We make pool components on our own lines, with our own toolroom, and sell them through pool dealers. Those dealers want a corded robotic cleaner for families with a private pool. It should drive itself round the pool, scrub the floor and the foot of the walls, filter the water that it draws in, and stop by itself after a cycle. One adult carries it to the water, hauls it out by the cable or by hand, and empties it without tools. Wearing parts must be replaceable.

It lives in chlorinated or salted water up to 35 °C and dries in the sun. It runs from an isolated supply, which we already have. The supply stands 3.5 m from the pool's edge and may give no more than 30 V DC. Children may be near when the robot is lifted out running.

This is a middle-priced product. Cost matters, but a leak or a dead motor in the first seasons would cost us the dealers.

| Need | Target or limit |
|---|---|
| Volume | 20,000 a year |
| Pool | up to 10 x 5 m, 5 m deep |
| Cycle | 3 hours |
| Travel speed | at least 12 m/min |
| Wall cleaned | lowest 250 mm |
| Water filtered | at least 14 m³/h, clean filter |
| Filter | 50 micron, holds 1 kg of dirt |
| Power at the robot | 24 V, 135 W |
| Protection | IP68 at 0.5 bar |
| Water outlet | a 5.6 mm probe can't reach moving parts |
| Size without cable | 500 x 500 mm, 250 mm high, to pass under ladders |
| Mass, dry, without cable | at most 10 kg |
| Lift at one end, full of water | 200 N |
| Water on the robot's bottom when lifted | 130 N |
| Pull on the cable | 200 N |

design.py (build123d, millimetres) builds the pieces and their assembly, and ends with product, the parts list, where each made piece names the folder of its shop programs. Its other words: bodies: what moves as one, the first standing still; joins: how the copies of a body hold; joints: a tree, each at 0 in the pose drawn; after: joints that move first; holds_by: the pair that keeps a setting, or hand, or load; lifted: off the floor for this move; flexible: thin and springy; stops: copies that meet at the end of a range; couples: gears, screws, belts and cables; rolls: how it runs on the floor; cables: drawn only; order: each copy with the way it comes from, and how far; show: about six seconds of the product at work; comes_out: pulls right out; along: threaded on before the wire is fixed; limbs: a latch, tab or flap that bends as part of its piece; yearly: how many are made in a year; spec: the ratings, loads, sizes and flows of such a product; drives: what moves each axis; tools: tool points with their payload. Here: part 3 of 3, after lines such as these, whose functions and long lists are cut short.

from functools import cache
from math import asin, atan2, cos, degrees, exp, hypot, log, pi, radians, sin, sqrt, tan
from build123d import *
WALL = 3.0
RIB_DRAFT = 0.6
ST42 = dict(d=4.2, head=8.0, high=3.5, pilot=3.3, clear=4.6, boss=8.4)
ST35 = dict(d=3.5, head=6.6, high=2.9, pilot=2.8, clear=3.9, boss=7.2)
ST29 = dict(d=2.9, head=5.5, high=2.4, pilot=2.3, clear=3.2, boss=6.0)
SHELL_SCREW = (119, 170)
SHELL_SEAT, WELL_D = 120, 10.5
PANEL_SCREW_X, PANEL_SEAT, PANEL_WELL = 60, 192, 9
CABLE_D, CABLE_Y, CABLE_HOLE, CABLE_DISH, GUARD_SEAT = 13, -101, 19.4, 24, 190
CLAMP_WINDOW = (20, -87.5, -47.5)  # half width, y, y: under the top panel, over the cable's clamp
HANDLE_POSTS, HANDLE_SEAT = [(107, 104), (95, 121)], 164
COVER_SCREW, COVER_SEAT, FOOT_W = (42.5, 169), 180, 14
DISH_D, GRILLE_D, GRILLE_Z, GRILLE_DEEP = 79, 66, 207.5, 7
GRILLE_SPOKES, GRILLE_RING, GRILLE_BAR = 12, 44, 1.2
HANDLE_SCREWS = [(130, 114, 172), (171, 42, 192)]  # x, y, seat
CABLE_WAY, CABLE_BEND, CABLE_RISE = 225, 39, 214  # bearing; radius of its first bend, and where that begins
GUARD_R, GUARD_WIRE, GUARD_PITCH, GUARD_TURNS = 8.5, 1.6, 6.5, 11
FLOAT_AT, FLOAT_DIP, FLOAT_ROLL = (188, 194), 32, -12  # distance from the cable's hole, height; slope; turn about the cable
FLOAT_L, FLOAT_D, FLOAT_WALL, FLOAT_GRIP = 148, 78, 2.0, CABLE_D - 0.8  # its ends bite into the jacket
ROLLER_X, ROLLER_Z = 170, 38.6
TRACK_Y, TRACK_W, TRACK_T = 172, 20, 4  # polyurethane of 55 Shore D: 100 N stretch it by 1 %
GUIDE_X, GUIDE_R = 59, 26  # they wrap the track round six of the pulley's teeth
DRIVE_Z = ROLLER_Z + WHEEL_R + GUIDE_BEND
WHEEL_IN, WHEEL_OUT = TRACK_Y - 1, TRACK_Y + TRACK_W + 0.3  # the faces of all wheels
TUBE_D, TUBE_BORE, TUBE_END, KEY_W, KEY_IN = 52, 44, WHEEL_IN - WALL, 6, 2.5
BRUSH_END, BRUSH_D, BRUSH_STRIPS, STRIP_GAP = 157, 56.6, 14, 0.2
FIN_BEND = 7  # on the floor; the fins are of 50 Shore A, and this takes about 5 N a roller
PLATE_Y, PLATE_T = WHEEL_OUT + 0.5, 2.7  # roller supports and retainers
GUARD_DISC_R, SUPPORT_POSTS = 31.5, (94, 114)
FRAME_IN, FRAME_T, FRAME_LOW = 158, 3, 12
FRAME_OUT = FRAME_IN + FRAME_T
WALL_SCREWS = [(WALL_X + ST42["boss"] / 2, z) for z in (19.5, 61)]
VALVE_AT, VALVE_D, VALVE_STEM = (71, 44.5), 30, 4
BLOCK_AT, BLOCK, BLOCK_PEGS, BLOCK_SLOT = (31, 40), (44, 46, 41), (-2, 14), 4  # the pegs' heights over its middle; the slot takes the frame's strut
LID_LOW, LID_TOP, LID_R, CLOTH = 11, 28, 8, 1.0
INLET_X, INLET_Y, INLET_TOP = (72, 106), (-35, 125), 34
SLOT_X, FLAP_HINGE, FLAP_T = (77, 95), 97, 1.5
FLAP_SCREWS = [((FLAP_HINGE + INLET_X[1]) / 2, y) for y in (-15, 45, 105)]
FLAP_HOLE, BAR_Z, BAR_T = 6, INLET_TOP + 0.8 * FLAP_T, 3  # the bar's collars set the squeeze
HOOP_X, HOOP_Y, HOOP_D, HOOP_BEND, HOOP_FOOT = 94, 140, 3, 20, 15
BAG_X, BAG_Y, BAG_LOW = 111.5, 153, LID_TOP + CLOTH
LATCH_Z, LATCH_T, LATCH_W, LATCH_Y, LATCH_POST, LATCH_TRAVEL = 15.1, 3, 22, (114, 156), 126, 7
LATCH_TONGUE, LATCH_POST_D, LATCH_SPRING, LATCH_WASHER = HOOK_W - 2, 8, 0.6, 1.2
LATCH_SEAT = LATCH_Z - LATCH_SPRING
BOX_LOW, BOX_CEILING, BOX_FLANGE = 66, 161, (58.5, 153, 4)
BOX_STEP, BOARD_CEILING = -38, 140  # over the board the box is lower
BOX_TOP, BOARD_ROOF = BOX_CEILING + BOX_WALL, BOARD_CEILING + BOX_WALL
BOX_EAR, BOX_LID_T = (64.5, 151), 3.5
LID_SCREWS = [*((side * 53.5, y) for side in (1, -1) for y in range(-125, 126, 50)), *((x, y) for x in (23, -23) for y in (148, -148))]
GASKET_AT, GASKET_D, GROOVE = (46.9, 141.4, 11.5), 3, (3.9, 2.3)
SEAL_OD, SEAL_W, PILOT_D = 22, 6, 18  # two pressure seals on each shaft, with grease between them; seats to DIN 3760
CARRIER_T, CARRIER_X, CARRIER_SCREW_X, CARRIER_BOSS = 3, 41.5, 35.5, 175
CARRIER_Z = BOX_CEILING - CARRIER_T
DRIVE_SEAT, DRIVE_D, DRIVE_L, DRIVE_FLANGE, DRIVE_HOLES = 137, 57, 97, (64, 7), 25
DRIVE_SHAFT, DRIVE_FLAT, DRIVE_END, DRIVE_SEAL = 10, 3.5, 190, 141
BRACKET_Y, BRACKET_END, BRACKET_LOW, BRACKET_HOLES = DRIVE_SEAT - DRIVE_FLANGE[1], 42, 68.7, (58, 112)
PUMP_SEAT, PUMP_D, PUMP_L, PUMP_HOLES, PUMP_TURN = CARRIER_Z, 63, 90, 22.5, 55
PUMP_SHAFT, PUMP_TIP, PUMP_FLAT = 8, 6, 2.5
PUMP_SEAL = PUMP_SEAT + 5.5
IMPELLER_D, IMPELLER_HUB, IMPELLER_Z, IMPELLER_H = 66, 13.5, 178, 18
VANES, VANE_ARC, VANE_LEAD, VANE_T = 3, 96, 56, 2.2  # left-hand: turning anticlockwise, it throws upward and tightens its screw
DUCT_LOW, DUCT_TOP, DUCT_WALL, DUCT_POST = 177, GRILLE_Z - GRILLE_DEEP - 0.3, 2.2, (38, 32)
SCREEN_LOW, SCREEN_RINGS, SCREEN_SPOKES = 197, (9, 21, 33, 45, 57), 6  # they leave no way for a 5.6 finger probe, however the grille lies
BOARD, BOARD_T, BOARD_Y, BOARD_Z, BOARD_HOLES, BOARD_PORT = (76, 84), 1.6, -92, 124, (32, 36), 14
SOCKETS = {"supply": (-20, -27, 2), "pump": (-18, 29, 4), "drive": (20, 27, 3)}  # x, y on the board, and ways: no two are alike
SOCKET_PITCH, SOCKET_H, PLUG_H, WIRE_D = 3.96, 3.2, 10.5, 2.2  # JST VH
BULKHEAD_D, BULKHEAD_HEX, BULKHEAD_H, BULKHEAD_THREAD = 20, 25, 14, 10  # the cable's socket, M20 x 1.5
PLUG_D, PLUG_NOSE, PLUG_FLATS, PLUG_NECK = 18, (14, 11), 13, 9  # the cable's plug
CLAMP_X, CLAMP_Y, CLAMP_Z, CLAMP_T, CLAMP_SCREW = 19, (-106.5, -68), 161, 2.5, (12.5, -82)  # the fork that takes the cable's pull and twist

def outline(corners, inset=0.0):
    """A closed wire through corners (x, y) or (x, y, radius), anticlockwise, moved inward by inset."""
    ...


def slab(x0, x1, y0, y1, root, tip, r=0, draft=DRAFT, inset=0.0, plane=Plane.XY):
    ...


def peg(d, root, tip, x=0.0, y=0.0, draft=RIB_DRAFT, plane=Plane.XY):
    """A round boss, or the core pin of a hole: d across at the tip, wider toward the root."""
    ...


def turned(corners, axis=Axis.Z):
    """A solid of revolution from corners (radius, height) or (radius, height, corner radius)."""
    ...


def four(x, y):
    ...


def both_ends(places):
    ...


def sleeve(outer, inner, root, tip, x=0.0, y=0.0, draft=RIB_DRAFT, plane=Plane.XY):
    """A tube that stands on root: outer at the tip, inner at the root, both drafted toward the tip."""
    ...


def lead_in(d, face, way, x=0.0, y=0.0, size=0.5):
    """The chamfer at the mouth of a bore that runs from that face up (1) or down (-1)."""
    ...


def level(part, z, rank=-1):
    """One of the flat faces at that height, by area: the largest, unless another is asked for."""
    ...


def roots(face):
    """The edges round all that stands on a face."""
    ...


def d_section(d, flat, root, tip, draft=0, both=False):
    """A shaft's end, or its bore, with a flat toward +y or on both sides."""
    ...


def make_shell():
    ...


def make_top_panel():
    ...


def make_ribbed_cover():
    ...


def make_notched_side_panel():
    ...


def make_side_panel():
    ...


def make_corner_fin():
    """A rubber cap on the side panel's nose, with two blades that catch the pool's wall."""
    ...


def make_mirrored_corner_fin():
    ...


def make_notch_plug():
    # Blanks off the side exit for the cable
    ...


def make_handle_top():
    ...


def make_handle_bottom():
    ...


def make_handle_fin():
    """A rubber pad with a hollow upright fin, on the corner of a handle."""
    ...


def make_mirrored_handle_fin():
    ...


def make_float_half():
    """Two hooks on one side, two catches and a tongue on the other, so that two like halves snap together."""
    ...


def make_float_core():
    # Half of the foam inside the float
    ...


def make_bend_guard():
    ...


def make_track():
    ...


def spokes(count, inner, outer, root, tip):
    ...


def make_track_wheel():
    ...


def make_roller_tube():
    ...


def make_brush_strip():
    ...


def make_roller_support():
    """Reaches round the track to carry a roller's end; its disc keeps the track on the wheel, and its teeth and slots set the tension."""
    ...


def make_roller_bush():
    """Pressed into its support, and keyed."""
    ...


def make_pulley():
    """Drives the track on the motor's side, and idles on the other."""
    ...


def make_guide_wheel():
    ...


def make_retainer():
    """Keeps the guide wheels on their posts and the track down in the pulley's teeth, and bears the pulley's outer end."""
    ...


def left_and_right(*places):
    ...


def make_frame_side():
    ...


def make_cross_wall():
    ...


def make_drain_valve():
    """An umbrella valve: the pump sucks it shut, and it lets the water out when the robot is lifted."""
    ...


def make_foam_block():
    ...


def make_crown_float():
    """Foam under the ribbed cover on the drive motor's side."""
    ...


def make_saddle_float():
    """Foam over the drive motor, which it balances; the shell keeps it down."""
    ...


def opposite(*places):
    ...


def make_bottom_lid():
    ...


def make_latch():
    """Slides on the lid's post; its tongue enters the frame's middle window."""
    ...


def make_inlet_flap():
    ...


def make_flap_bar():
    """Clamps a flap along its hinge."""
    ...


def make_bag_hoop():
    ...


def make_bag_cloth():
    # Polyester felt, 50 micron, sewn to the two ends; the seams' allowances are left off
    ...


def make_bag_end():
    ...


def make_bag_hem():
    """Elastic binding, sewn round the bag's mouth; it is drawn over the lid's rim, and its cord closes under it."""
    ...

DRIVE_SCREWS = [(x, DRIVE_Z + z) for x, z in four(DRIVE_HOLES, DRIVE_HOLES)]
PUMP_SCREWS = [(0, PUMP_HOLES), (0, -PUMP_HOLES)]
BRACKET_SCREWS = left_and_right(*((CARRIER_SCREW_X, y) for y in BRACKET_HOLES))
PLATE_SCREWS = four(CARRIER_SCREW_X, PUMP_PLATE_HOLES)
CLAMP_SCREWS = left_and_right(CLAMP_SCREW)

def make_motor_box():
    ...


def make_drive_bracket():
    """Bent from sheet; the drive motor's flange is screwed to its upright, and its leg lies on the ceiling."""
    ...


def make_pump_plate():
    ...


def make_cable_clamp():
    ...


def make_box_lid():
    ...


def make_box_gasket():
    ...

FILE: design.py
def vane(low, high, start, end, reach):
    """What lies between two helicoids of the impeller's lead, over an arc about a vane's middle."""
    sections = []
    for k in range(9):
        angle = start + (end - start) * k / 8
        rise = IMPELLER_Z + IMPELLER_H / 2 - VANE_LEAD * angle / 360
        sections.append((Plane.XZ * outline([(4, rise + low), (reach, rise + low), (reach, rise + high), (4, rise + high)])).rotate(Axis.Z, angle))
    return Solid.make_loft(sections)


IMPELLER_FLOOR = IMPELLER_Z + IMPELLER_H - WALL


def under_vanes():
    beneath = vane(-40, 0, -VANE_ARC / 2, VANE_ARC / 2, IMPELLER_D / 2 + 3)
    return [beneath.rotate(Axis.Z, 360 * k / VANES) for k in range(VANES)]


@cache
def make_impeller():
    top = IMPELLER_Z + IMPELLER_H
    with BuildPart() as impeller:  # the hub's draft turns round under the vanes
        add(peg(IMPELLER_HUB, IMPELLER_Z, top))
        add([beneath - peg(IMPELLER_HUB - 0.5, top, IMPELLER_Z - 1) for beneath in under_vanes()], mode=Mode.SUBTRACT)
        with PolarLocations(0, VANES):
            add(vane(-VANE_T / 2, VANE_T / 2, -VANE_ARC / 2, VANE_ARC / 2, IMPELLER_D / 2))
        add([d_section(PUMP_TIP, PUMP_FLAT, IMPELLER_Z, IMPELLER_FLOOR, RIB_DRAFT), peg(3.4, IMPELLER_FLOOR, top, draft=0), lead_in(PUMP_TIP, IMPELLER_Z, 1, size=0.3)], mode=Mode.SUBTRACT)
    return impeller.part


def duct_body(depth, low):
    """The bell-mouthed bore round the impeller, grown by depth."""
    bore = IMPELLER_D / 2 + 1
    return turned([(0, low), (bore + 6 + depth, low), (bore + 0.3 + depth, DUCT_LOW + 5 + depth / 2, 8 - depth), (bore + depth, DUCT_TOP), (0, DUCT_TOP)])


@cache
def make_duct():
    """Its mouth carries a finger screen, whose middle lies under the grille's hub."""
    with BuildPart() as duct:
        with BuildSketch(Plane.XY.offset(DUCT_LOW)):
            RectangleRounded(2 * DUCT_POST[0] + 16, 2 * DUCT_POST[1] + 26, 10)
            with Locations(*four(*DUCT_POST)):
                Circle(ST35["clear"] / 2, mode=Mode.SUBTRACT)
        extrude(amount=DUCT_WALL)
        add(duct_body(DUCT_WALL, DUCT_LOW + 1))
        fillet(max(roots(level(duct, DUCT_LOW + DUCT_WALL)), key=lambda edge: edge.length), DUCT_WALL)
        add([duct_body(0, DUCT_LOW), peg(IMPELLER_D + 2.1, DUCT_TOP, SCREEN_LOW)], mode=Mode.SUBTRACT)
        add([sleeve(d + GRILLE_BAR, d - GRILLE_BAR, SCREEN_LOW, DUCT_TOP) for d in SCREEN_RINGS])
        add(spokes(SCREEN_SPOKES, SCREEN_RINGS[0] / 2, IMPELLER_D / 2 + 2, SCREEN_LOW, DUCT_TOP))
    return duct.part


@cache
def make_board():
    with BuildPart() as board:
        with BuildSketch():
            Rectangle(*BOARD)
            with Locations(*four(*BOARD_HOLES)):
                Circle(ST29["clear"] / 2, mode=Mode.SUBTRACT)
            with Locations((0, CABLE_Y - BOARD_Y)):
                Circle(BOARD_PORT / 2, mode=Mode.SUBTRACT)
            for x, y, ways in SOCKETS.values():
                with Locations((x, y)), GridLocations(SOCKET_PITCH, 0, ways, 1):
                    Circle(0.85, mode=Mode.SUBTRACT)
        extrude(amount=BOARD_T)
    return board.part


# ---------------------------------------------------------------- Bought parts
@cache
def make_drive_motor():
    """Gear motor; its flange's face lies on z = 0 and its shaft points along z."""
    side, thick = DRIVE_FLANGE
    r = DRIVE_D / 2
    with BuildPart() as motor:
        with BuildSketch():
            RectangleRounded(side, side, 6)
        extrude(amount=-thick)
        add(turned([(0, -DRIVE_L), (r - 4, -DRIVE_L, 2), (r - 4, -89), (r, -89), (r, -71), (r - 0.6, -71), (r - 0.6, -30), (r, -30), (r, -thick), (PILOT_D / 2 - 0.05, -thick), (PILOT_D / 2 - 0.05, 3.8), (0, 3.8)]))
        add([peg(DRIVE_SHAFT + 0.1, 4, -25, draft=0), *(peg(5, 0, -thick, x, y, 0) for x, y in four(DRIVE_HOLES, DRIVE_HOLES))], mode=Mode.SUBTRACT)
    return motor.part


@cache
def make_drive_shaft():
    length = DRIVE_END - DRIVE_SEAT
    with BuildPart() as shaft:
        add(peg(DRIVE_SHAFT, -24.9, length, draft=0))
        chamfer(shaft.faces().sort_by(Axis.Z)[-1].edges(), 0.8)
        add([slab(-10, 10, side * DRIVE_FLAT, side * 10, FRAME_IN - DRIVE_SEAT - 2, length, draft=0) for side in (1, -1)], mode=Mode.SUBTRACT)
    return shaft.part


BRUSH_HOLDER = 46  # the pump motor's brush holders reach this far from its axis


@cache
def make_pump_motor():
    """Brushed motor with two radial brush holders; its face lies on z = 0."""
    r, end = PUMP_D / 2, 3 - PUMP_L
    with BuildPart() as motor:
        add(turned([(0, -PUMP_L), (11, -PUMP_L, 1), (11, end), (r, end, 2), (r, end + 15), (r - 0.5, end + 15), (r - 0.5, -12), (r, -12), (r, 0, 1.5), (PILOT_D / 2 - 0.05, 0), (PILOT_D / 2 - 0.05, 5), (0, 5)]))
        with Locations((0, 0, end + 4)), PolarLocations((BRUSH_HOLDER + 16) / 2, 2, PUMP_TURN):
            Box(BRUSH_HOLDER - 16, 11, 10)
        add([peg(PUMP_SHAFT + 0.1, 6, -25, draft=0), *(peg(5, 0, -11, x, y, 0) for x, y in PUMP_SCREWS)], mode=Mode.SUBTRACT)
    return motor.part


PUMP_END = IMPELLER_FLOOR - PUMP_SEAT  # the screw clamps the hub's floor on the shaft's end


@cache
def make_pump_shaft():
    step = IMPELLER_Z - 0.5 - PUMP_SEAT
    with BuildPart() as shaft:
        add(peg(PUMP_SHAFT, -24.9, step, draft=0))
        chamfer(shaft.faces().sort_by(Axis.Z)[-1].edges(), 0.4)
        add(d_section(PUMP_TIP, PUMP_FLAT, step, PUMP_END))
        add(peg(3, PUMP_END, PUMP_END - 8, draft=0), mode=Mode.SUBTRACT)
    return shaft.part


@cache
def shaft_seal(d):
    """Pressure seal with a short lip and a second lip behind it; its open side, with the stainless spring, faces the water at +z."""
    r, h, w = d / 2, (SEAL_OD - d) / 2, SEAL_W
    ring = [(0.93, 0), (1.01, 0.1), (1.01, 0.9), (0.93, 1), (0.76, 1), (0.72, 0.95), (0.72, 0.28)]
    lip = [(0.3, 0.28), (0.25, 0.42), (0.3, 0.56), (0.3, 0.76), (0.36, 0.8), (0.36, 0.88), (0.3, 0.95), (0.23, 0.95), (0, 0.72), (0.12, 0.3), (0, 0.08), (0.14, 0)]
    with BuildPart() as seal:
        with BuildSketch(Plane.XZ):
            Polygon(*[(r + a * h, b * w) for a, b in ring], *[(r + a * w, b * w) for a, b in lip], align=None)
            with Locations((r + 0.34 * w, 0.66 * w)):
                Circle(0.07 * w)
        revolve(axis=Axis.Z)
    return seal.part


def make_drive_seal():
    return shaft_seal(DRIVE_SHAFT)


def make_pump_seal():
    return shaft_seal(PUMP_SHAFT)


@cache
def make_cable_socket():
    """Sealed bulkhead socket with its sealing ring on z = 0; its two leads are potted in."""
    bore, deep = PLUG_NOSE
    with BuildPart() as socket:
        add(turned([(0, -BULKHEAD_THREAD), (BULKHEAD_D / 2, -BULKHEAD_THREAD), (BULKHEAD_D / 2, 0), (BULKHEAD_HEX / 2 - 0.3, 0), (BULKHEAD_HEX / 2 - 0.3, 1), (PLUG_D / 2, 1), (PLUG_D / 2, BULKHEAD_H), (0, BULKHEAD_H)]))
        with BuildSketch(Plane.XY.offset(1)):
            RegularPolygon(BULKHEAD_HEX / 2, 6, major_radius=False)
        extrude(amount=4)
        add([peg(bore, BULKHEAD_H, BULKHEAD_H - deep - 0.5, draft=0), lead_in(bore, BULKHEAD_H, -1)], mode=Mode.SUBTRACT)
        add([peg(2, 0, BULKHEAD_H - 4, x, draft=0) for x in (3, -3)])
    return socket.part


@cache
def make_socket_nut():
    with BuildPart() as nut:
        with BuildSketch():
            RegularPolygon(BULKHEAD_HEX / 2 + 0.5, 6, major_radius=False)
            Circle(BULKHEAD_D / 2, mode=Mode.SUBTRACT)
        extrude(amount=-6)
    return nut.part


@cache
def make_cable_plug():
    """Moulded on the cable: a nose with two contact holes, flats for the clamp, and a neck that the bend guard grips."""
    (nose, deep), seat = PLUG_NOSE, BOARD_ROOF + BULKHEAD_H
    neck, tip = GUARD_R - GUARD_WIRE / 2 + 0.04, seat - deep
    with BuildPart() as plug:
        add(turned([(0, tip), (nose / 2 - 0.8, tip), (nose / 2, tip + 1), (nose / 2, seat), (PLUG_D / 2, seat), (PLUG_D / 2, GUARD_SEAT), (neck, GUARD_SEAT),
                    (neck, GUARD_SEAT + PLUG_NECK - 1), (neck - 0.6, GUARD_SEAT + PLUG_NECK), (0, GUARD_SEAT + PLUG_NECK)]))
        add([slab(side * PLUG_FLATS / 2, side * PLUG_D, CABLE_Y, -CABLE_Y, CLAMP_Z, CLAMP_Z + CLAMP_T + 0.2, draft=0) for side in (1, -1)], mode=Mode.SUBTRACT)
        add([peg(CABLE_D, GUARD_SEAT + PLUG_NECK, GUARD_SEAT - 20, draft=0), *(peg(2, tip, seat - 3, x, draft=0) for x in (3, -3))], mode=Mode.SUBTRACT)
    return plug.part


@cache
def make_desiccant():
    with BuildPart() as bag:
        Box(10, 60, 42, align=(Align.CENTER, Align.CENTER, Align.MIN))
        fillet(bag.edges(), 3)
    return bag.part


@cache
def vh_socket(ways):
    """Board socket with a locking ramp, JST VH."""
    with BuildPart() as socket:
        with Locations((0, -0.4, 0)):
            Box(ways * SOCKET_PITCH, 8.5, SOCKET_H, align=(Align.CENTER, Align.CENTER, Align.MIN))
        with Locations((0, -4.2, 4.7)):
            Box((ways - 1) * SOCKET_PITCH + 1, 0.9, 9.4)
        with Locations((0, 0, 3.6)), GridLocations(SOCKET_PITCH, 0, ways, 1):
            Box(1.14, 1.14, 14.6)
    return socket.part


@cache
def vh_plug(ways):
    """Keyed housing, JST VH, with its latch."""
    with BuildPart() as plug:
        Box(ways * SOCKET_PITCH, 7.4, PLUG_H, align=(Align.CENTER, Align.CENTER, Align.MIN))
        with Locations((0, -4.9, 7.4)):
            Box(4, 2.4, 2)
        with Locations((0, -5.4, 6.5)):
            Box(4, 1.4, 9)
        with GridLocations(SOCKET_PITCH, 0, ways, 1):
            Box(1.12, 1.12, 16, mode=Mode.SUBTRACT)
    return plug.part


def make_socket():
    return vh_socket(2)


def make_three_way_socket():
    return vh_socket(3)


def make_four_way_socket():
    return vh_socket(4)


def make_wire_plug():
    return vh_plug(2)


def make_three_way_plug():
    return vh_plug(3)


def make_four_way_plug():
    return vh_plug(4)


@cache
def make_supply_plug():
    """The cable's plug for the poolside supply, along x."""
    with BuildPart() as plug:
        with BuildSketch():
            Polygon((0, CABLE_D / 2), (26, CABLE_D / 2), (26, 0), (58, 0), (58, 10), (66, 10), (66, 14), (46, 14), (46, 11.5), (24, 11.5), (0, 8), align=None)
        revolve(axis=Axis.X)
    return plug.part


def pan_screw(d, head, high, length, point):
    """A pan-head screw with a cross recess."""
    with BuildPart() as screw:
        add(turned([(0, -length), (d / 2 - point, -length), (d / 2, 2 * point - length), (d / 2, 0), (head / 2, 0), (head / 2, high, high * 0.55), (0, high)]))
        with Locations((0, 0, high)), PolarLocations(0, 2, angular_range=180):
            Box(head * 0.55, d * 0.2, high * 1.2, mode=Mode.SUBTRACT)
    return screw.part


@cache
def make_large_screw():
    return pan_screw(ST42["d"], ST42["head"], ST42["high"], 16, 1.7)


@cache
def make_small_screw():
    return pan_screw(ST35["d"], ST35["head"], ST35["high"], 13, 1.4)


@cache
def make_board_screw():
    return pan_screw(ST29["d"], ST29["head"], ST29["high"], 9.5, 1.15)


@cache
def make_impeller_screw():
    return pan_screw(3, 5.6, 2.4, 8, 0.3)


def socket_screw(head, length, key):
    """An M5 screw with a hexagon socket; head holds the corners of its profile."""
    with BuildPart() as screw:
        add(turned([(0, -length), (2.5, -length), (2.5, 0), *head, (0, head[-1][1])]))
        with BuildSketch(Plane.XY.offset(head[-1][1])):
            RegularPolygon(key / 2, 6, major_radius=False)
        extrude(amount=-0.6 * head[-1][1], mode=Mode.SUBTRACT)
    return screw.part


@cache
def make_drive_screw():
    return socket_screw([(4.25, 0), (4.25, 5)], 8, 4)


@cache
def make_pump_screw():
    return socket_screw([(4.75, 0), (4.75, 0.4), (3.8, 1.9, 2.5), (2, 2.75)], 10, 3)


@cache
def washer(bore, outside, thick):
    with BuildPart() as ring:
        with BuildSketch():
            Circle(outside / 2)
            Circle(bore / 2, mode=Mode.SUBTRACT)
        extrude(amount=thick)
    return ring.part


@cache
def make_wave_washer():
    """A light spring with three waves, at its working height."""
    thick = 0.15
    rims = [Edge.make_spline([(r * cos(radians(a)), r * sin(radians(a)), (LATCH_SPRING - thick) / 2 * (1 + cos(radians(3 * a)))) for a in range(0, 360, 10)], periodic=True) for r in (4.1, 7)]
    with BuildPart() as spring:
        extrude(Face.make_surface_from_curves(*rims), amount=thick, dir=(0, 0, 1))
    return spring.part


def make_latch_washer():
    return washer(4.3, 16, LATCH_WASHER)


# ---------------------------------------------------------------- Places
# The pieces' heights count from the tracks' soles. The robot is placed on its unbent fins; its weight in air, or the pump's thrust, bends them until the tracks bear
BODY = Pos(0, 0, FIN_BEND)
TURNS = [Rot(0, 0, 0), Rot(0, 0, 180)]  # as drawn, and turned about the upright
ENDS = [BODY * turn for turn in TURNS]
SIDES = NEAR_SIDE, FAR_SIDE = [end * Rot(90, 0, 0) for end in ENDS]
UPWARD = Rot(180, 0, 0)  # a screw that is driven from below, or from inside
ROLLERS = [end * Pos(ROLLER_X, 0, ROLLER_Z) for end in ENDS]
WHEELS = [roller * turn * Rot(90, 0, 0) for roller in ROLLERS for turn in TURNS]
STRIPS = [roller * Rot(0, 360 * k / BRUSH_STRIPS, 0) for roller in ROLLERS for k in range(BRUSH_STRIPS)]
SUPPORTS = [side * Pos(way * ROLLER_X, ROLLER_Z) * Rot(0, 0, 90 - 90 * way) for side in SIDES for way in (1, -1)]
ON_DRIVE = FAR_SIDE * Pos(0, DRIVE_Z, DRIVE_SEAT)
ON_BOARD = BODY * Pos(0, BOARD_Y, BOARD_Z) * Rot(0, 180, 0)
ON_SOCKETS = {use: ON_BOARD * Pos(x, y, BOARD_T) for use, (x, y, _) in SOCKETS.items()}
ALONG_CABLE = BODY * Pos(0, CABLE_Y) * Rot(0, 0, CABLE_WAY)
ON_FLOAT = ALONG_CABLE * Pos(FLOAT_AT[0], 0, FLOAT_AT[1]) * Rot(0, FLOAT_DIP, 0) * Rot(FLOAT_ROLL, 0, 0)
ON_SUPPLY_PLUG = ALONG_CABLE * Pos(440, 0, 14 - FIN_BEND)


def on_sides(places, height):
    """The same places on the near and on the far side."""
    return [side * Pos(x, z, height) for side in SIDES for x, z in places]


if __name__ == "__main__":
    large_screw, small_screw = make_large_screw(), make_small_screw()
    assembly = Compound(children=[
        # Frame
        *[side * make_frame_side() for side in SIDES],  # Frame side
        *[end * Rot(0, 0, 90) * Rot(90, 0, 0) * make_cross_wall() for end in ENDS],  # Cross wall
        *[place * large_screw for place in on_sides(left_and_right(*WALL_SCREWS), FRAME_OUT)],  # Wall screw
        *[place * make_drain_valve() for place in on_sides(left_and_right(VALVE_AT), FRAME_OUT)],  # Drain valve
        *[FAR_SIDE * Pos(x, z, FRAME_OUT) * make_foam_block() for x, z in left_and_right(BLOCK_AT)],  # Foam block
        BODY * make_saddle_float(),  # Saddle float-1
        FAR_SIDE * Pos(0, 0, FRAME_OUT) * make_crown_float(),  # Crown float-1
        # Motor unit
        BODY * make_motor_box(),  # Motor box-1
        BODY * make_box_lid(),  # Box lid-1
        BODY * Pos(0, 0, BOX_LOW + GROOVE[1] / 2) * make_box_gasket(),  # Box gasket-1
        *[BODY * Pos(x, y, BOX_LOW - BOX_LID_T) * UPWARD * small_screw for x, y in LID_SCREWS],  # Lid screw
        *[BODY * Pos(x, y, BOX_LOW - 3) * UPWARD * large_screw for x, y in four(*BOX_EAR)],  # Box screw
        ON_DRIVE * make_drive_motor(),  # Drive motor-1
        ON_DRIVE * make_drive_shaft(),  # Drive shaft-1
        *[FAR_SIDE * Pos(0, DRIVE_Z, DRIVE_SEAL + k * SEAL_W) * make_drive_seal() for k in (0, 1)],  # Drive seal
        BODY * make_drive_bracket(),  # Drive bracket-1
        *[FAR_SIDE * Pos(x, z, BRACKET_Y - CARRIER_T) * UPWARD * make_drive_screw() for x, z in DRIVE_SCREWS],  # Drive screw
        *[BODY * Pos(x, y, CARRIER_Z) * UPWARD * small_screw for x, y in BRACKET_SCREWS],  # Bracket screw
        BODY * Pos(0, 0, PUMP_SEAT) * make_pump_motor(),  # Pump motor-1
        BODY * Pos(0, 0, PUMP_SEAT) * make_pump_shaft(),  # Pump shaft-1
        *[BODY * Pos(0, 0, PUMP_SEAL + k * SEAL_W) * make_pump_seal() for k in (0, 1)],  # Pump seal
        BODY * Pos(0, 0, CARRIER_Z) * make_pump_plate(),  # Pump plate-1
        *[BODY * Pos(x, y, BOX_CEILING) * make_pump_screw() for x, y in PUMP_SCREWS],  # Pump screw
        *[BODY * Pos(x, y, CARRIER_Z) * UPWARD * small_screw for x, y in PLATE_SCREWS],  # Plate screw
        BODY * make_impeller(),  # Impeller-1
        BODY * Pos(0, 0, IMPELLER_Z + IMPELLER_H) * make_impeller_screw(),  # Impeller screw-1
        BODY * make_duct(),  # Duct-1
        *[BODY * Pos(x, y, DUCT_LOW + DUCT_WALL) * small_screw for x, y in four(*DUCT_POST)],  # Duct screw
        BODY * Pos(0, CABLE_Y, BOARD_ROOF) * make_cable_socket(),  # Cable socket-1
        BODY * Pos(0, CABLE_Y, BOARD_CEILING) * make_socket_nut(),  # Socket nut-1
        ON_BOARD * make_board(),  # Board-1
        *[ON_BOARD * Pos(x, y, BOARD_T) * make_board_screw() for x, y in four(*BOARD_HOLES)],  # Board screw
        ON_SOCKETS["supply"] * make_socket(),  # Socket-1
        ON_SOCKETS["drive"] * make_three_way_socket(),  # Three-way socket-1
        ON_SOCKETS["pump"] * make_four_way_socket(),  # Four-way socket-1
        ON_SOCKETS["supply"] * Pos(0, 0, SOCKET_H) * make_wire_plug(),  # Wire plug-1
        ON_SOCKETS["drive"] * Pos(0, 0, SOCKET_H) * make_three_way_plug(),  # Three-way plug-1
        ON_SOCKETS["pump"] * Pos(0, 0, SOCKET_H) * make_four_way_plug(),  # Four-way plug-1
        BODY * Pos(35.5, 90, BOX_LOW) * make_desiccant(),  # Desiccant-1
        # Running gear
        *[side * make_track() for side in SIDES],  # Track
        *[place * make_pulley() for place in on_sides([(0, DRIVE_Z)], 0)],  # Pulley
        *[place * make_guide_wheel() for place in on_sides(left_and_right((GUIDE_X, DRIVE_Z)), 0)],  # Guide wheel
        *[place * make_retainer() for place in on_sides([(0, DRIVE_Z)], 0)],  # Retainer
        *[place * large_screw for place in on_sides(left_and_right((GUIDE_X, DRIVE_Z)), PLATE_Y + PLATE_T)],  # Retainer screw
        *[roller * Rot(90, 0, 0) * make_roller_tube() for roller in ROLLERS],  # Roller tube
        *[place * make_brush_strip() for place in STRIPS],  # Brush strip
        *[place * make_track_wheel() for place in WHEELS],  # Track wheel

        *[place * make_roller_support() for place in SUPPORTS],  # Roller support
        *[place * make_roller_bush() for place in SUPPORTS],  # Roller bush
        *[place * Pos(x - ROLLER_X, 0, PLATE_Y + PLATE_T) * large_screw for place in SUPPORTS for x in SUPPORT_POSTS],  # Support screw
        # Shell and handles
        BODY * make_shell(),  # Shell-1
        *[BODY * Pos(x, y, SHELL_SEAT) * large_screw for x, y in four(*SHELL_SCREW)],  # Shell screw
        BODY * make_top_panel(),  # Top panel-1
        *[end * Pos(PANEL_SCREW_X, 0, PANEL_SEAT) * small_screw for end in ENDS],  # Panel screw
        *[end * make_ribbed_cover() for end in ENDS],  # Ribbed cover
        *[BODY * Pos(x, y, COVER_SEAT - WALL) * UPWARD * small_screw for x, y in four(*COVER_SCREW)],  # Cover screw
        *[end * make_handle_top() for end in ENDS],  # Handle top
        *[end * make_handle_bottom() for end in ENDS],  # Handle bottom
        *[end * Pos(x, y, seat - 2.2) * UPWARD * small_screw for end in ENDS for x, y, seat in both_ends(HANDLE_SCREWS)],  # Handle screw
        *[end * Pos(x, y, HANDLE_SEAT - WALL) * UPWARD * large_screw for end in ENDS for x, y in both_ends(HANDLE_POSTS)],  # Root screw
        *[end * make_handle_fin() for end in ENDS],  # Handle fin
        *[end * make_mirrored_handle_fin() for end in ENDS],  # Mirrored handle fin
        NEAR_SIDE * make_notched_side_panel(),  # Notched side panel-1
        FAR_SIDE * make_side_panel(),  # Side panel-1
        NEAR_SIDE * make_notch_plug(),  # Notch plug-1
        FAR_SIDE * make_corner_fin(),  # Corner fin-1
        FAR_SIDE * make_mirrored_corner_fin(),  # Mirrored corner fin-1
        # Bottom lid and filter
        BODY * make_bottom_lid(),  # Bottom lid-1
        *[end * Pos(0, 0, INLET_TOP) * make_inlet_flap() for end in ENDS],  # Inlet flap
        *[end * make_flap_bar() for end in ENDS],  # Flap bar
        *[BODY * Pos(x, y, BAR_Z + BAR_T) * small_screw for x, y in opposite(*FLAP_SCREWS)],  # Flap screw
        *[end * Pos(HOOP_X, 0, 0) * make_bag_hoop() for end in ENDS],  # Bag hoop
        BODY * make_bag_cloth(),  # Bag cloth-1
        *[place * make_bag_end() for place in on_sides([(0, 0)], BAG_Y - CLOTH)],  # Bag end
        BODY * make_bag_hem(),  # Bag hem-1
        *[end * make_latch() for end in ENDS],  # Latch
        *[end * Pos(0, LATCH_POST, LATCH_SEAT) * make_wave_washer() for end in ENDS],  # Wave washer
        *[end * Pos(0, LATCH_POST, LATCH_SEAT) * UPWARD * make_latch_washer() for end in ENDS],  # Latch washer
        *[end * Pos(0, LATCH_POST, LATCH_SEAT - LATCH_WASHER) * UPWARD * small_screw for end in ENDS],  # Latch screw
        # On the cable
        ALONG_CABLE * Pos(0, 0, GUARD_SEAT) * make_bend_guard(),  # Bend guard-1
        BODY * Pos(0, CABLE_Y, 0) * make_cable_plug(),  # Cable plug-1
        BODY * Pos(0, 0, CLAMP_Z) * make_cable_clamp(),  # Cable clamp-1
        *[BODY * Pos(x, y, CLAMP_Z + CLAMP_T) * large_screw for x, y in CLAMP_SCREWS],  # Clamp screw
        *[ON_FLOAT * Rot(turn, 0, 0) * make_float_half() for turn in (0, 180)],  # Float half
        *[ON_FLOAT * Rot(turn, 0, 0) * make_float_core() for turn in (0, 180)],  # Float core
        ON_SUPPLY_PLUG * make_supply_plug(),  # Supply plug-1
    ])


# ---------------------------------------------------------------- The product
def copies(name, *numbers):
    """Copies by their numbers; one number is a count."""
    return [f"{name}-{k}" for k in (numbers if len(numbers) > 1 else range(1, numbers[0] + 1))]


def point(place, x=0, y=0, z=0):
    return [round(v, 2) for v in (place * Pos(x, y, z)).position]


def on_body(x, y, z):
    return point(BODY, x, y, z)


def heading(place, x=0, y=0, z=0):
    return [round(v, 3) for v in ((place * Pos(x, y, z)).position - place.position).normalized()]


def put(names, way=None, travel=40):
    return {"put": names if isinstance(names, list) else [names], **({"from": way, "travel": travel} if way else {})}


def from_sides(name, count, travel=40):
    """The first half of the copies goes on from the near side, the rest from the far side."""
    names = copies(name, count)
    return [put(names[: count // 2], NEAR_WAY, travel), put(names[count // 2 :], FAR_WAY, travel)]


def hinge(name, at, axis=(0, 1, 0)):
    return {"name": name, "type": "hinge", "on": "chassis", "moves": name, "at": at, "axis": list(axis)}


def tapped(d, pitch, places, top, depth):
    return [{"male": False, "d": d, "pitch": pitch, "from": [x, y, top], "to": [x, y, top - depth]} for x, y in places]


def wire(colour, *route):
    return {"d": WIRE_D, "finish": f"{colour} plastic", "through": [["chassis", at, list(way)] for at, way in route]}


def plug_end(socket, pin, way=1):
    """Where a wire leaves its plug."""
    middle = (SOCKETS[socket][2] + 1) / 2
    return point(ON_SOCKETS[socket], (pin - middle) * SOCKET_PITCH, 0, SOCKET_H + PLUG_H), (0, 0, -way)


def brush_holder(way):
    """Where a wire ends on the pump motor."""
    place = BODY * Pos(0, 0, PUMP_SEAT - PUMP_L + 12) * Rot(0, 0, PUMP_TURN)
    return point(place, way * (BRUSH_HOLDER - 5)), (0, 0, -1)


UP, DOWN, NEAR_WAY, FAR_WAY = [0, 0, 1], [0, 0, -1], [0, -1, 0], [0, 1, 0]
WHITE, BEIGE, BLUE, BLACK = "#eef1f4 plastic", "#a9aa8f plastic", "#2c62ad plastic", "#17181b plastic"
STAINLESS = {"material": "stainless steel 316", "finish": "stainless steel"}
DRIVE_MOTOR = "DC gear motor 57 mm, 24 V 40 W, 95 rpm, 2.5 N m, hard-chromed stainless shaft"
PUMP_MOTOR = "brushed DC motor 63 mm, 24 V 95 W, 2800 rpm, 0.25 N m, hard-chromed stainless shaft"
SEAL = "rotary shaft seal {} x 22 x 6, pressure type with two lips, 3 bar at 3000 rpm, nbr, stainless spring"
MADE = {
    "Shell": ("ASA", WHITE),
    "Top panel": ("ASA", WHITE),
    "Ribbed cover": ("ASA", "#70869f plastic"),
    "Side panel": ("ASA", WHITE),
    "Notched side panel": ("ASA", WHITE),
    "Notch plug": ("TPE", "#14265a plastic"),
    "Corner fin": ("TPE", BLACK),
    "Mirrored corner fin": ("TPE", BLACK),
    "Handle top": ("ASA", WHITE),
    "Handle bottom": ("ASA", WHITE),
    "Handle fin": ("TPE", BLACK),
    "Mirrored handle fin": ("TPE", BLACK),
    "Float half": ("PP", BLUE),
    "Float core": ("foam", "white"),
    "Frame side": ("ABS", WHITE),
    "Cross wall": ("ABS", WHITE),
    "Drain valve": ("silicone", "light grey"),
    "Foam block": ("foam", "white"),
    "Saddle float": ("foam", "white"),
    "Crown float": ("foam", "white"),
    "Track": ("TPU", BEIGE),
    "Track wheel": ("acetal (POM)", "#dfe3dc plastic"),
    "Pulley": ("acetal (POM)", "#dedcc8 plastic"),
    "Guide wheel": ("acetal (POM)", "#dedcc8 plastic"),
    "Retainer": ("PC", "clear"),
    "Roller tube": ("PVC", "grey plastic"),
    "Brush strip": ("TPE", "#9fa5ab plastic"),
    "Roller support": ("acetal (POM)", WHITE),
    "Roller bush": ("HDPE", BLACK),
    "Motor box": ("PP-GF30", BLACK),
    "Box lid": ("PP-GF30", BLACK),
    "Box gasket": ("rubber NBR", "black rubber"),
    "Drive bracket": ("aluminium 5052-H32", "aluminium"),
    "Pump plate": ("aluminium 5052-H32", "aluminium"),
    "Cable clamp": ("stainless steel 316", "stainless steel"),
    "Impeller": ("PP-GF30", "#3a3d42 plastic"),
    "Duct": ("ABS", WHITE),
    "Board": ("FR4", "green"),
    "Bottom lid": ("ABS", WHITE),
    "Latch": ("acetal (POM)", BLUE),
    "Inlet flap": ("rubber EPDM", "grey rubber"),
    "Flap bar": ("ABS", WHITE),
    "Bag hoop": ("stainless steel 316", "stainless steel"),
    "Bag cloth": ("felt", "white"),
    "Bag end": ("felt", "white"),
}
GUIDES = {f"guide wheel {k}": point(place, z=WHEEL_IN) for k, place in enumerate(on_sides(left_and_right((GUIDE_X, DRIVE_Z)), 0), 1)}
BRUSHES = {"front roller": copies("Brush strip", BRUSH_STRIPS), "rear roller": copies("Brush strip", *range(BRUSH_STRIPS + 1, 2 * BRUSH_STRIPS + 1))}
LATCHES = {"far latch": 1, "near latch": 2}
FLAPS = {"front flap": 1, "rear flap": 2}
PLUGS = {"Socket-1": "Wire plug-1", "Three-way socket-1": "Three-way plug-1", "Four-way socket-1": "Four-way plug-1"}

product = {
    "name": "Robotic pool cleaner",
    "yearly": 20000,
    "pieces": {
        **{name: {"folder": name.lower().replace(" ", "_"), "material": material, "finish": finish} for name, (material, finish) in MADE.items()},
        "Bend guard": {"folder": "bend_guard", "flexible": True, **STAINLESS},
        **{f"{use} screw": {"bought": "TAPPING 4.2x16", **STAINLESS} for use in ("Shell", "Root", "Wall", "Support", "Retainer", "Box", "Clamp")},
        **{f"{use} screw": {"bought": "TAPPING 3.5x13", **STAINLESS} for use in ("Panel", "Cover", "Handle", "Bracket", "Plate", "Lid", "Duct", "Latch", "Flap")},
        "Drive screw": {"bought": "ISO4762 M5x8", **STAINLESS},
        "Pump screw": {"bought": "ISO7380 M5x10", **STAINLESS},
        "Board screw": {"bought": "TAPPING 2.9x9.5", **STAINLESS},
        "Impeller screw": {"bought": "ISO7045 M3x8", **STAINLESS},  # it and the motors' screws have a locking patch
        "Wave washer": {"bought": "wave spring washer 8 x 14 x 0.15, for 8 mm shaft, 25 N", "material": "stainless spring steel 301", "finish": "stainless steel", "grams": 0.12, "flexible": True},
        "Latch washer": {"bought": "penny washer M4, 16 x 1.2, stainless A4", "grams": 1.7, **STAINLESS},
        "Drive motor": {"bought": DRIVE_MOTOR, "material": "steel", "finish": "blackened steel", "grams": 1260, "threads": tapped(5, 0.8, four(DRIVE_HOLES, DRIVE_HOLES), 0, DRIVE_FLANGE[1])},
        "Drive shaft": {"bought": DRIVE_MOTOR, "grams": 40, **STAINLESS},
        "Pump motor": {"bought": PUMP_MOTOR, "material": "steel", "finish": "zinc steel", "grams": 1080, "threads": tapped(5, 0.8, PUMP_SCREWS, 0, 11)},
        "Pump shaft": {"bought": PUMP_MOTOR, "grams": 20, "threads": tapped(3, 0.5, [(0, 0)], PUMP_END, 8), **STAINLESS},
        "Drive seal": {"bought": SEAL.format(DRIVE_SHAFT), "material": "rubber NBR", "finish": "black rubber", "grams": 4},
        "Pump seal": {"bought": SEAL.format(PUMP_SHAFT), "material": "rubber NBR", "finish": "black rubber", "grams": 4},
        "Cable socket": {"bought": "bulkhead connector socket M20 x 1.5 with leads, 2 pins, 30 V 10 A, IP68", "material": "pa6", "finish": BLACK, "grams": 12,
                         "threads": [{"male": True, "d": BULKHEAD_D, "pitch": 1.5, "from": [0, 0, 0], "to": [0, 0, -BULKHEAD_THREAD]}]},
        "Socket nut": {"bought": "locknut M20 x 1.5, nylon", "material": "pa6", "finish": BLACK, "grams": 2, "threads": tapped(BULKHEAD_D, 1.5, [(0, 0)], 0, 6)},
        "Cable plug": {"bought": "connector plug moulded on the cable, 2 pins, 30 V 10 A, IP68, 500 N pull", "material": "pa6", "finish": BLUE, "grams": 12},
        **{name: {"bought": f"board socket JST B{ways}P-VH, {ways} pins, 10 A", "material": "pa6", "finish": "white plastic", "grams": grams}
           for name, ways, grams in (("Socket", 2, 0.6), ("Three-way socket", 3, 0.9), ("Four-way socket", 4, 1.2))},
        **{name: {"bought": f"plug JST VHR-{ways}N, {ways} pins, 10 A", "material": "pa6", "finish": "white plastic", "grams": grams}
           for name, ways, grams in (("Wire plug", 2, 0.8), ("Three-way plug", 3, 1.0), ("Four-way plug", 4, 1.2))},
        "Bag hem": {"bought": "elastic binding 22 x 1 with a 3 mm elastic cord, polyester", "material": "fabric", "finish": "white", "grams": 20},
        "Desiccant": {"bought": "silica gel sachet, 20 g", "material": "fabric", "finish": "white", "grams": 20},
        "Supply plug": {"bought": "rewirable cable plug, 2 pins, 30 V 10 A, IP67", "material": "pvc", "finish": BLACK, "grams": 30},
    },
    "bodies": {
        "chassis": [],
        "drive": ["Drive shaft-1", "Pulley-2"],
        "idle pulley": ["Pulley-1"],
        "front roller": ["Roller tube-1", *BRUSHES["front roller"], *copies("Track wheel", 1, 2)],
        "rear roller": ["Roller tube-2", *BRUSHES["rear roller"], *copies("Track wheel", 3, 4)],
        **{name: [f"Guide wheel-{k}"] for k, name in enumerate(GUIDES, 1)},
        "pump": ["Pump shaft-1", "Impeller-1", "Impeller screw-1"],
        "bottom lid": ["Bottom lid-1", "Bag cloth-1", "Bag hem-1", *copies("Flap screw", 6), *(copy for name in ("Bag end", "Inlet flap", "Flap bar", "Bag hoop", "Wave washer", "Latch washer", "Latch screw") for copy in copies(name, 2))],
        **{name: [f"Latch-{k}"] for name, k in LATCHES.items()},
    },
    "joins": [
        *([seal, "Motor box-1", "press"] for seal in copies("Drive seal", 2) + copies("Pump seal", 2)),
        ["Cable plug-1", "Cable socket-1", "press"],
        ["Bend guard-1", "Cable plug-1", "press"],
        ["Desiccant-1", "Box lid-1", "rests"],
        *([socket, "Board-1", "solder"] for socket in PLUGS),
        *([plug, socket, "press"] for socket, plug in PLUGS.items()),  # each also latches
        *([f"Track wheel-{k}", f"Roller tube-{(k + 1) // 2}", "press"] for k in (1, 2, 3, 4)),
        *([f"Roller bush-{k}", f"Roller support-{k}", "press"] for k in (1, 2, 3, 4)),
        *([f"Drain valve-{k}", f"Frame side-{(k + 1) // 2}", "snap"] for k in (1, 2, 3, 4)),
        *([foam, "Frame side-2", "press"] for foam in ("Crown float-1", *copies("Foam block", 2))),  # and cover and side panel keep them on their pegs
        ["Saddle float-1", "Motor box-1", "press"],
        *([f"{fin}-{k}", f"Handle top-{k}", "snap"] for fin in ("Handle fin", "Mirrored handle fin") for k in (1, 2)),
        *([fin, "Side panel-1", "snap"] for fin in ("Corner fin-1", "Mirrored corner fin-1")),
        ["Notch plug-1", "Frame side-1", "press"],
        ["Notched side panel-1", "Frame side-1", "snap"],
        ["Side panel-1", "Frame side-2", "snap"],
        *([piece, other, "sew"] for piece in copies("Bag end", 2) for other in ("Bag cloth-1", "Bag hem-1")),
        ["Bag cloth-1", "Bag hem-1", "sew"],
        ["Bag hem-1", "Bottom lid-1", "snap"],
        ["Float half-1", "Float half-2", "snap"],
    ],
    "joints": [
        hinge("drive", on_body(0, TRACK_Y, DRIVE_Z)),
        hinge("idle pulley", on_body(0, -TRACK_Y, DRIVE_Z)),
        hinge("front roller", on_body(ROLLER_X, 0, ROLLER_Z)),
        hinge("rear roller", on_body(-ROLLER_X, 0, ROLLER_Z)),
        *(hinge(name, at) for name, at in GUIDES.items()),
        hinge("pump", on_body(0, 0, IMPELLER_Z), UP),
        {"name": "bottom lid", "type": "slide", "on": "chassis", "moves": "bottom lid", "at": on_body(0, 0, LID_TOP), "axis": DOWN, "range": [0, 120], "comes_out": True, "lifted": True,
         "after": {name: LATCH_TRAVEL for name in LATCHES}, "holds_by": ["Latch-1", "Frame side-2"]},
        *({"name": name, "type": "slide", "on": "bottom lid", "moves": name, "at": point(ENDS[k - 1], 0, LATCH_POST, LATCH_Z), "axis": heading(ENDS[k - 1], y=-1), "range": [0, LATCH_TRAVEL],
           "holds_by": [f"Wave washer-{k}", f"Latch-{k}"]} for name, k in LATCHES.items()),
    ],
    "stops": [{"joint": name, "at": at, "between": [f"Latch-{k}", "Bottom lid-1"]} for name, k in LATCHES.items() for at in (0, LATCH_TRAVEL)],
    "limbs": [{"name": name, "of": f"Inlet flap-{k}", "box": [[INLET_X[0], INLET_Y[0], -1], [FLAP_HINGE, INLET_Y[1], 3]],
               "at": point(ENDS[k - 1], FLAP_HINGE, sum(INLET_Y) / 2, INLET_TOP + FLAP_T), "axis": heading(ENDS[k - 1], y=1), "range": [0, 60]} for name, k in FLAPS.items()],
    "couples": [
        {"follows": "front roller", "drive": "drive", "between": ["Track wheel-2", "Pulley-2"], "belt": "Track-2"},
        {"follows": "rear roller", "drive": "drive", "between": ["Track wheel-3", "Pulley-2"], "belt": "Track-2"},
        {"follows": "idle pulley", "drive": "front roller", "between": ["Pulley-1", "Track wheel-1"], "belt": "Track-1"},
        {"follows": "guide wheel 1", "drive": "front roller", "between": ["Guide wheel-1", "Track wheel-1"], "belt": "Track-1", "crossed": True},
        {"follows": "guide wheel 2", "drive": "rear roller", "between": ["Guide wheel-2", "Track wheel-4"], "belt": "Track-1", "crossed": True},
        *({"follows": f"guide wheel {k}", "drive": "drive", "between": [f"Guide wheel-{k}", "Pulley-2"], "belt": "Track-2", "crossed": True} for k in (3, 4)),
    ],
    "rolls": {"along": [1, 0, 0], "wheels": [[roller, *strips] for roller, strips in BRUSHES.items()], "driven_by": "front roller"},
    "drives": [
        {"joint": "drive", "by": ["Drive motor-1", "Drive shaft-1"], "rated": 2.5, "peak": 5, "speed": 570},
        {"joint": "pump", "by": ["Pump motor-1", "Pump shaft-1"], "rated": 0.25, "peak": 0.4, "speed": 16800},
    ],
    "tools": [{"on": "Bottom lid-1", "at": on_body(0, 0, LID_TOP), "payload_kg": 1}],  # the dirt in the bag
    # Rails. 24 V, 5.7 A: from the isolated poolside supply, whose button starts and stops all, by the blue cable, its plug and the box's socket to the two-way J1 and the 10 A fuse.
    #        The supply gives 26.5 V, of which the cable's two cores of 1.5 mm2 take 2.5.
    #        5 V, 20 mA: from regulator U1, for the controller and the shunt's amplifier. 3.3 V, 1 mA: from U5, for the accelerometer and the bridge's current limit.
    # Pump motor, 4 A and 6.4 A at peak: transistor Q1 with its shunt and amplifier U6, the middle pins of the four-way socket J2, a red and a black wire.
    # Drive motor, 1.7 A and 3.4 A at peak: bridge U3, which limits the current and reports it to the controller, pins 1 and 2 of the three-way socket J3, a yellow and a white wire.
    # On the board, accelerometer U4 tells which end rises at a slope or wall, and thermistor R7 stops a hot box. There are no brakes, encoders or fans.
    "cables": [
        {"d": CABLE_D, "finish": BLUE, "through": [  # 18 m long; only its ends are drawn
            ["chassis", on_body(0, CABLE_Y, GUARD_SEAT - 20), UP],
            ["chassis", on_body(0, CABLE_Y, CABLE_RISE), UP],
            *(["chassis", point(ALONG_CABLE, CABLE_BEND * (1 - cos(radians(a))), 0, CABLE_RISE + CABLE_BEND * sin(radians(a))), heading(ALONG_CABLE, sin(radians(a)), 0, cos(radians(a)))] for a in (25, 50, 75)),
            ["chassis", point(ALONG_CABLE, 60, 0, 256), heading(ALONG_CABLE, 1)],
            *(["chassis", point(ON_FLOAT, way * FLOAT_L / 2), heading(ON_FLOAT, 1)] for way in (-1, 1)),
            ["chassis", point(ALONG_CABLE, 345, 0, 78), heading(ALONG_CABLE, 1, 0, -1.2)],
            ["chassis", point(ON_SUPPLY_PLUG), heading(ON_SUPPLY_PLUG, 1)],
            ["chassis", point(ON_SUPPLY_PLUG, 26), heading(ON_SUPPLY_PLUG, 1)]]},
        wire("red", (on_body(-2, CABLE_Y, BOARD_ROOF - BULKHEAD_THREAD), DOWN), (on_body(-2, CABLE_Y, 108), DOWN), (on_body(10, -110, 93), (1, -0.75, 0)), plug_end("supply", 1, -1)),
        wire("black", (on_body(2, CABLE_Y, BOARD_ROOF - BULKHEAD_THREAD), DOWN), (on_body(2, CABLE_Y, 108), DOWN), (on_body(10, -110, 97), (1, -1, 0)), plug_end("supply", 2, -1)),
        wire("red", plug_end("pump", 2), (on_body(37, -35, 92), FAR_WAY), (on_body(37, 5, 96), FAR_WAY), brush_holder(1)),
        wire("black", plug_end("pump", 3), (on_body(0, -55, 94), (-1, 0.4, 0)), brush_holder(-1)),
        wire("yellow", plug_end("drive", 1), (on_body(-37, -28, 98), FAR_WAY), (on_body(-37, 8, 99), FAR_WAY), (on_body(-18, DRIVE_SEAT - DRIVE_L, DRIVE_Z - 4), (0.7, 1, 0))),
        wire("white", plug_end("drive", 2), (on_body(-37, -28, 102), FAR_WAY), (on_body(-37, 8, 105), FAR_WAY), (on_body(-18, DRIVE_SEAT - DRIVE_L, DRIVE_Z + 4), (0.7, 1, 0))),
    ],
    # The rollers lie in a nest until their supports are on; the tracks go on slack, and the supports are drawn out last
    "order": [
        {"group": "controller", "steps": [put("Board-1"), put(list(PLUGS), DOWN)]},
        {"group": "drive unit", "steps": [put(["Drive motor-1", "Drive shaft-1"]), put("Drive bracket-1", NEAR_WAY, 100), put(copies("Drive screw", 4), NEAR_WAY, 100)]},
        {"group": "pump unit", "steps": [put(["Pump motor-1", "Pump shaft-1"]), put("Pump plate-1", UP), put(copies("Pump screw", 2), UP)]},
        put("Motor box-1"),
        *(put(seal, FAR_WAY) for seal in copies("Drive seal", 2)), *(put(seal, UP) for seal in copies("Pump seal", 2)),
        put("Cable socket-1", UP), put("Socket nut-1", DOWN, 90),
        {"put": ["@drive unit"], "path": [[0, DRIVE_SEAT - DRIVE_END - 3, 0], [0, 0, -110]]}, put(copies("Bracket screw", 4), DOWN, 110),
        put("@pump unit", DOWN, 140), put(copies("Plate screw", 4), DOWN, 110),
        put("@controller", DOWN, 80), put(copies("Board screw", 4), DOWN, 80), put(list(PLUGS.values()), DOWN, 70),
        put("Desiccant-1", DOWN, 60), put("Box gasket-1", DOWN), put("Box lid-1", DOWN), put(copies("Lid screw", len(LID_SCREWS)), DOWN),
        put("Impeller-1", UP), put("Impeller screw-1", UP), put("Duct-1", UP, 60), put(copies("Duct screw", 4), UP, 70), put("Saddle float-1", UP, 100),
        put("Frame side-2", FAR_WAY, 50), put(copies("Box screw", 1, 2), DOWN, 80),
        *({"put": [f"Cross wall-{k}"], "path": [[0, -10, 0], point(TURNS[k - 1], 60)]} for k in (1, 2)), put(copies("Wall screw", 5, 6, 7, 8), FAR_WAY, 60),
        put("Frame side-1", NEAR_WAY, 50), put(copies("Wall screw", 4), NEAR_WAY, 60), put(copies("Box screw", 3, 4), DOWN, 80),
        *from_sides("Drain valve", 4, 50), put(["Crown float-1", *copies("Foam block", 2)], FAR_WAY, 60), *from_sides("Pulley", 2, 50),
        *({"group": roller, "steps": [put(f"Roller tube-{k}"), put(f"Track wheel-{2 * k}", way), *(put(strip, back, 2 * TUBE_END + 5) for strip in BRUSHES[roller]), put(f"Track wheel-{2 * k - 1}", back)]}
          for k, roller, way, back in ((1, "front roller", FAR_WAY, NEAR_WAY), (2, "rear roller", NEAR_WAY, FAR_WAY))),
        put("@front roller", [1, 0, 0], 60), put("@rear roller", [-1, 0, 0], 60), *from_sides("Track", 2),
        *({"group": f"support {k}", "steps": [put(f"Roller support-{k}"), put(f"Roller bush-{k}", heading(place, z=-1))]} for k, place in enumerate(SUPPORTS, 1)),
        *(put(f"@support {k}", heading(place, z=1)) for k, place in enumerate(SUPPORTS, 1)), *from_sides("Support screw", 8),
        *from_sides("Guide wheel", 4), *from_sides("Retainer", 2), *from_sides("Retainer screw", 4), put("Notch plug-1", NEAR_WAY),
        {"group": "far panel", "steps": [put("Side panel-1"), put(["Corner fin-1", "Mirrored corner fin-1"], FAR_WAY)]},
        put("@far panel", FAR_WAY, 50), put("Notched side panel-1", NEAR_WAY, 50),
        *({"group": f"handle {k}", "steps": [put(f"Handle top-{k}"), put([f"Handle fin-{k}", f"Mirrored handle fin-{k}"], UP), put(f"Handle bottom-{k}", DOWN, 60),
                                             put(copies("Handle screw", *range(4 * k - 3, 4 * k + 1)), DOWN, 60)]} for k in (1, 2)),
        {"group": "top", "steps": [put("Shell-1"), put("@handle 1", UP, 70), put("@handle 2", UP, 70), put(copies("Root screw", 8), DOWN, 120),
                                   put("Ribbed cover-1", FAR_WAY, 70), put("Ribbed cover-2", NEAR_WAY, 70), put(copies("Cover screw", 4), DOWN, 130)]},
        put("@top", UP, 150), put(copies("Shell screw", 4), UP, 120),
        {"group": "cable", "steps": [put("Cable plug-1"), put("Bend guard-1", UP, 12)]}, put("@cable", UP, 70),
        {"put": ["Cable clamp-1"], "path": [[0, CLAMP_WINDOW[1] + 0.5 - CLAMP_Y[0], 0], [0, 0, 60]]}, put(copies("Clamp screw", 2), UP, 70),
        put("Top panel-1", UP), put(copies("Panel screw", 2), UP, 50),
        {"group": "bag", "steps": [put("Bag cloth-1"), *from_sides("Bag end", 2), put("Bag hem-1", DOWN)]},
        {"group": "filter", "steps": [put("Bottom lid-1"), put(copies("Inlet flap", 2), UP), put(copies("Flap bar", 2), UP), put(copies("Flap screw", 6), UP),
                                      put(copies("Bag hoop", 2), UP), put("@bag", UP, 110)]},
        put("@filter", DOWN, 130),
        *({"put": [f"Latch-{k}"], "path": [point(TURNS[k - 1], y=-LATCH_TRAVEL), [0, 0, -30]]} for k in (1, 2)),
        put(copies("Wave washer", 2), DOWN), put(copies("Latch washer", 2), DOWN), put(copies("Latch screw", 2), DOWN),
        put("Float half-2", heading(ON_FLOAT, z=-1), 15), *(put(name, heading(ON_FLOAT, z=1), 50) for name in ("Float core-2", "Float core-1", "Float half-1")),
        put("Supply plug-1", heading(ON_SUPPLY_PLUG, 1)),
    ],
    "show": [
        {"move": {"pump": 1440, "front flap": 50, "rear flap": 50}, "seconds": 1},
        {"move": {"pump": 5040, "drive": 540}, "seconds": 2.2, "steady": True},
        {"move": {"pump": 8640, "drive": 0}, "seconds": 2.2, "steady": True},
        {"move": {"pump": 9360, "front flap": 0, "rear flap": 0}, "seconds": 0.8},
    ],
    "spec": {
        "grams": 8500,  # without the cable; an estimate
        "volts": 24, "watts": 135, "ip": 68,
        "loads": [{"on": "Handle top-1", "newtons": 200, "way": UP, "at": on_body(170, 0, 205)},  # lifted while full of water
                  {"on": "Bottom lid-1", "newtons": 130, "way": DOWN, "at": on_body(0, 0, LID_LOW + WALL)},  # that water
                  {"on": "Cable plug-1", "newtons": 200, "way": UP, "at": on_body(0, CABLE_Y, GUARD_SEAT)},  # hauled out by its cable
                  {"in": "Motor box-1", "bar": 0.5}],  # 5 m deep
        "flows": [{"of": "water", "bar": 0.05, "in": on_body(sum(SLOT_X) / 2, sum(INLET_Y) / 2, LID_LOW + 5), "out": on_body(7, 26, GRILLE_Z - 3), "open": {name: 60 for name in FLAPS}}],
    },
}
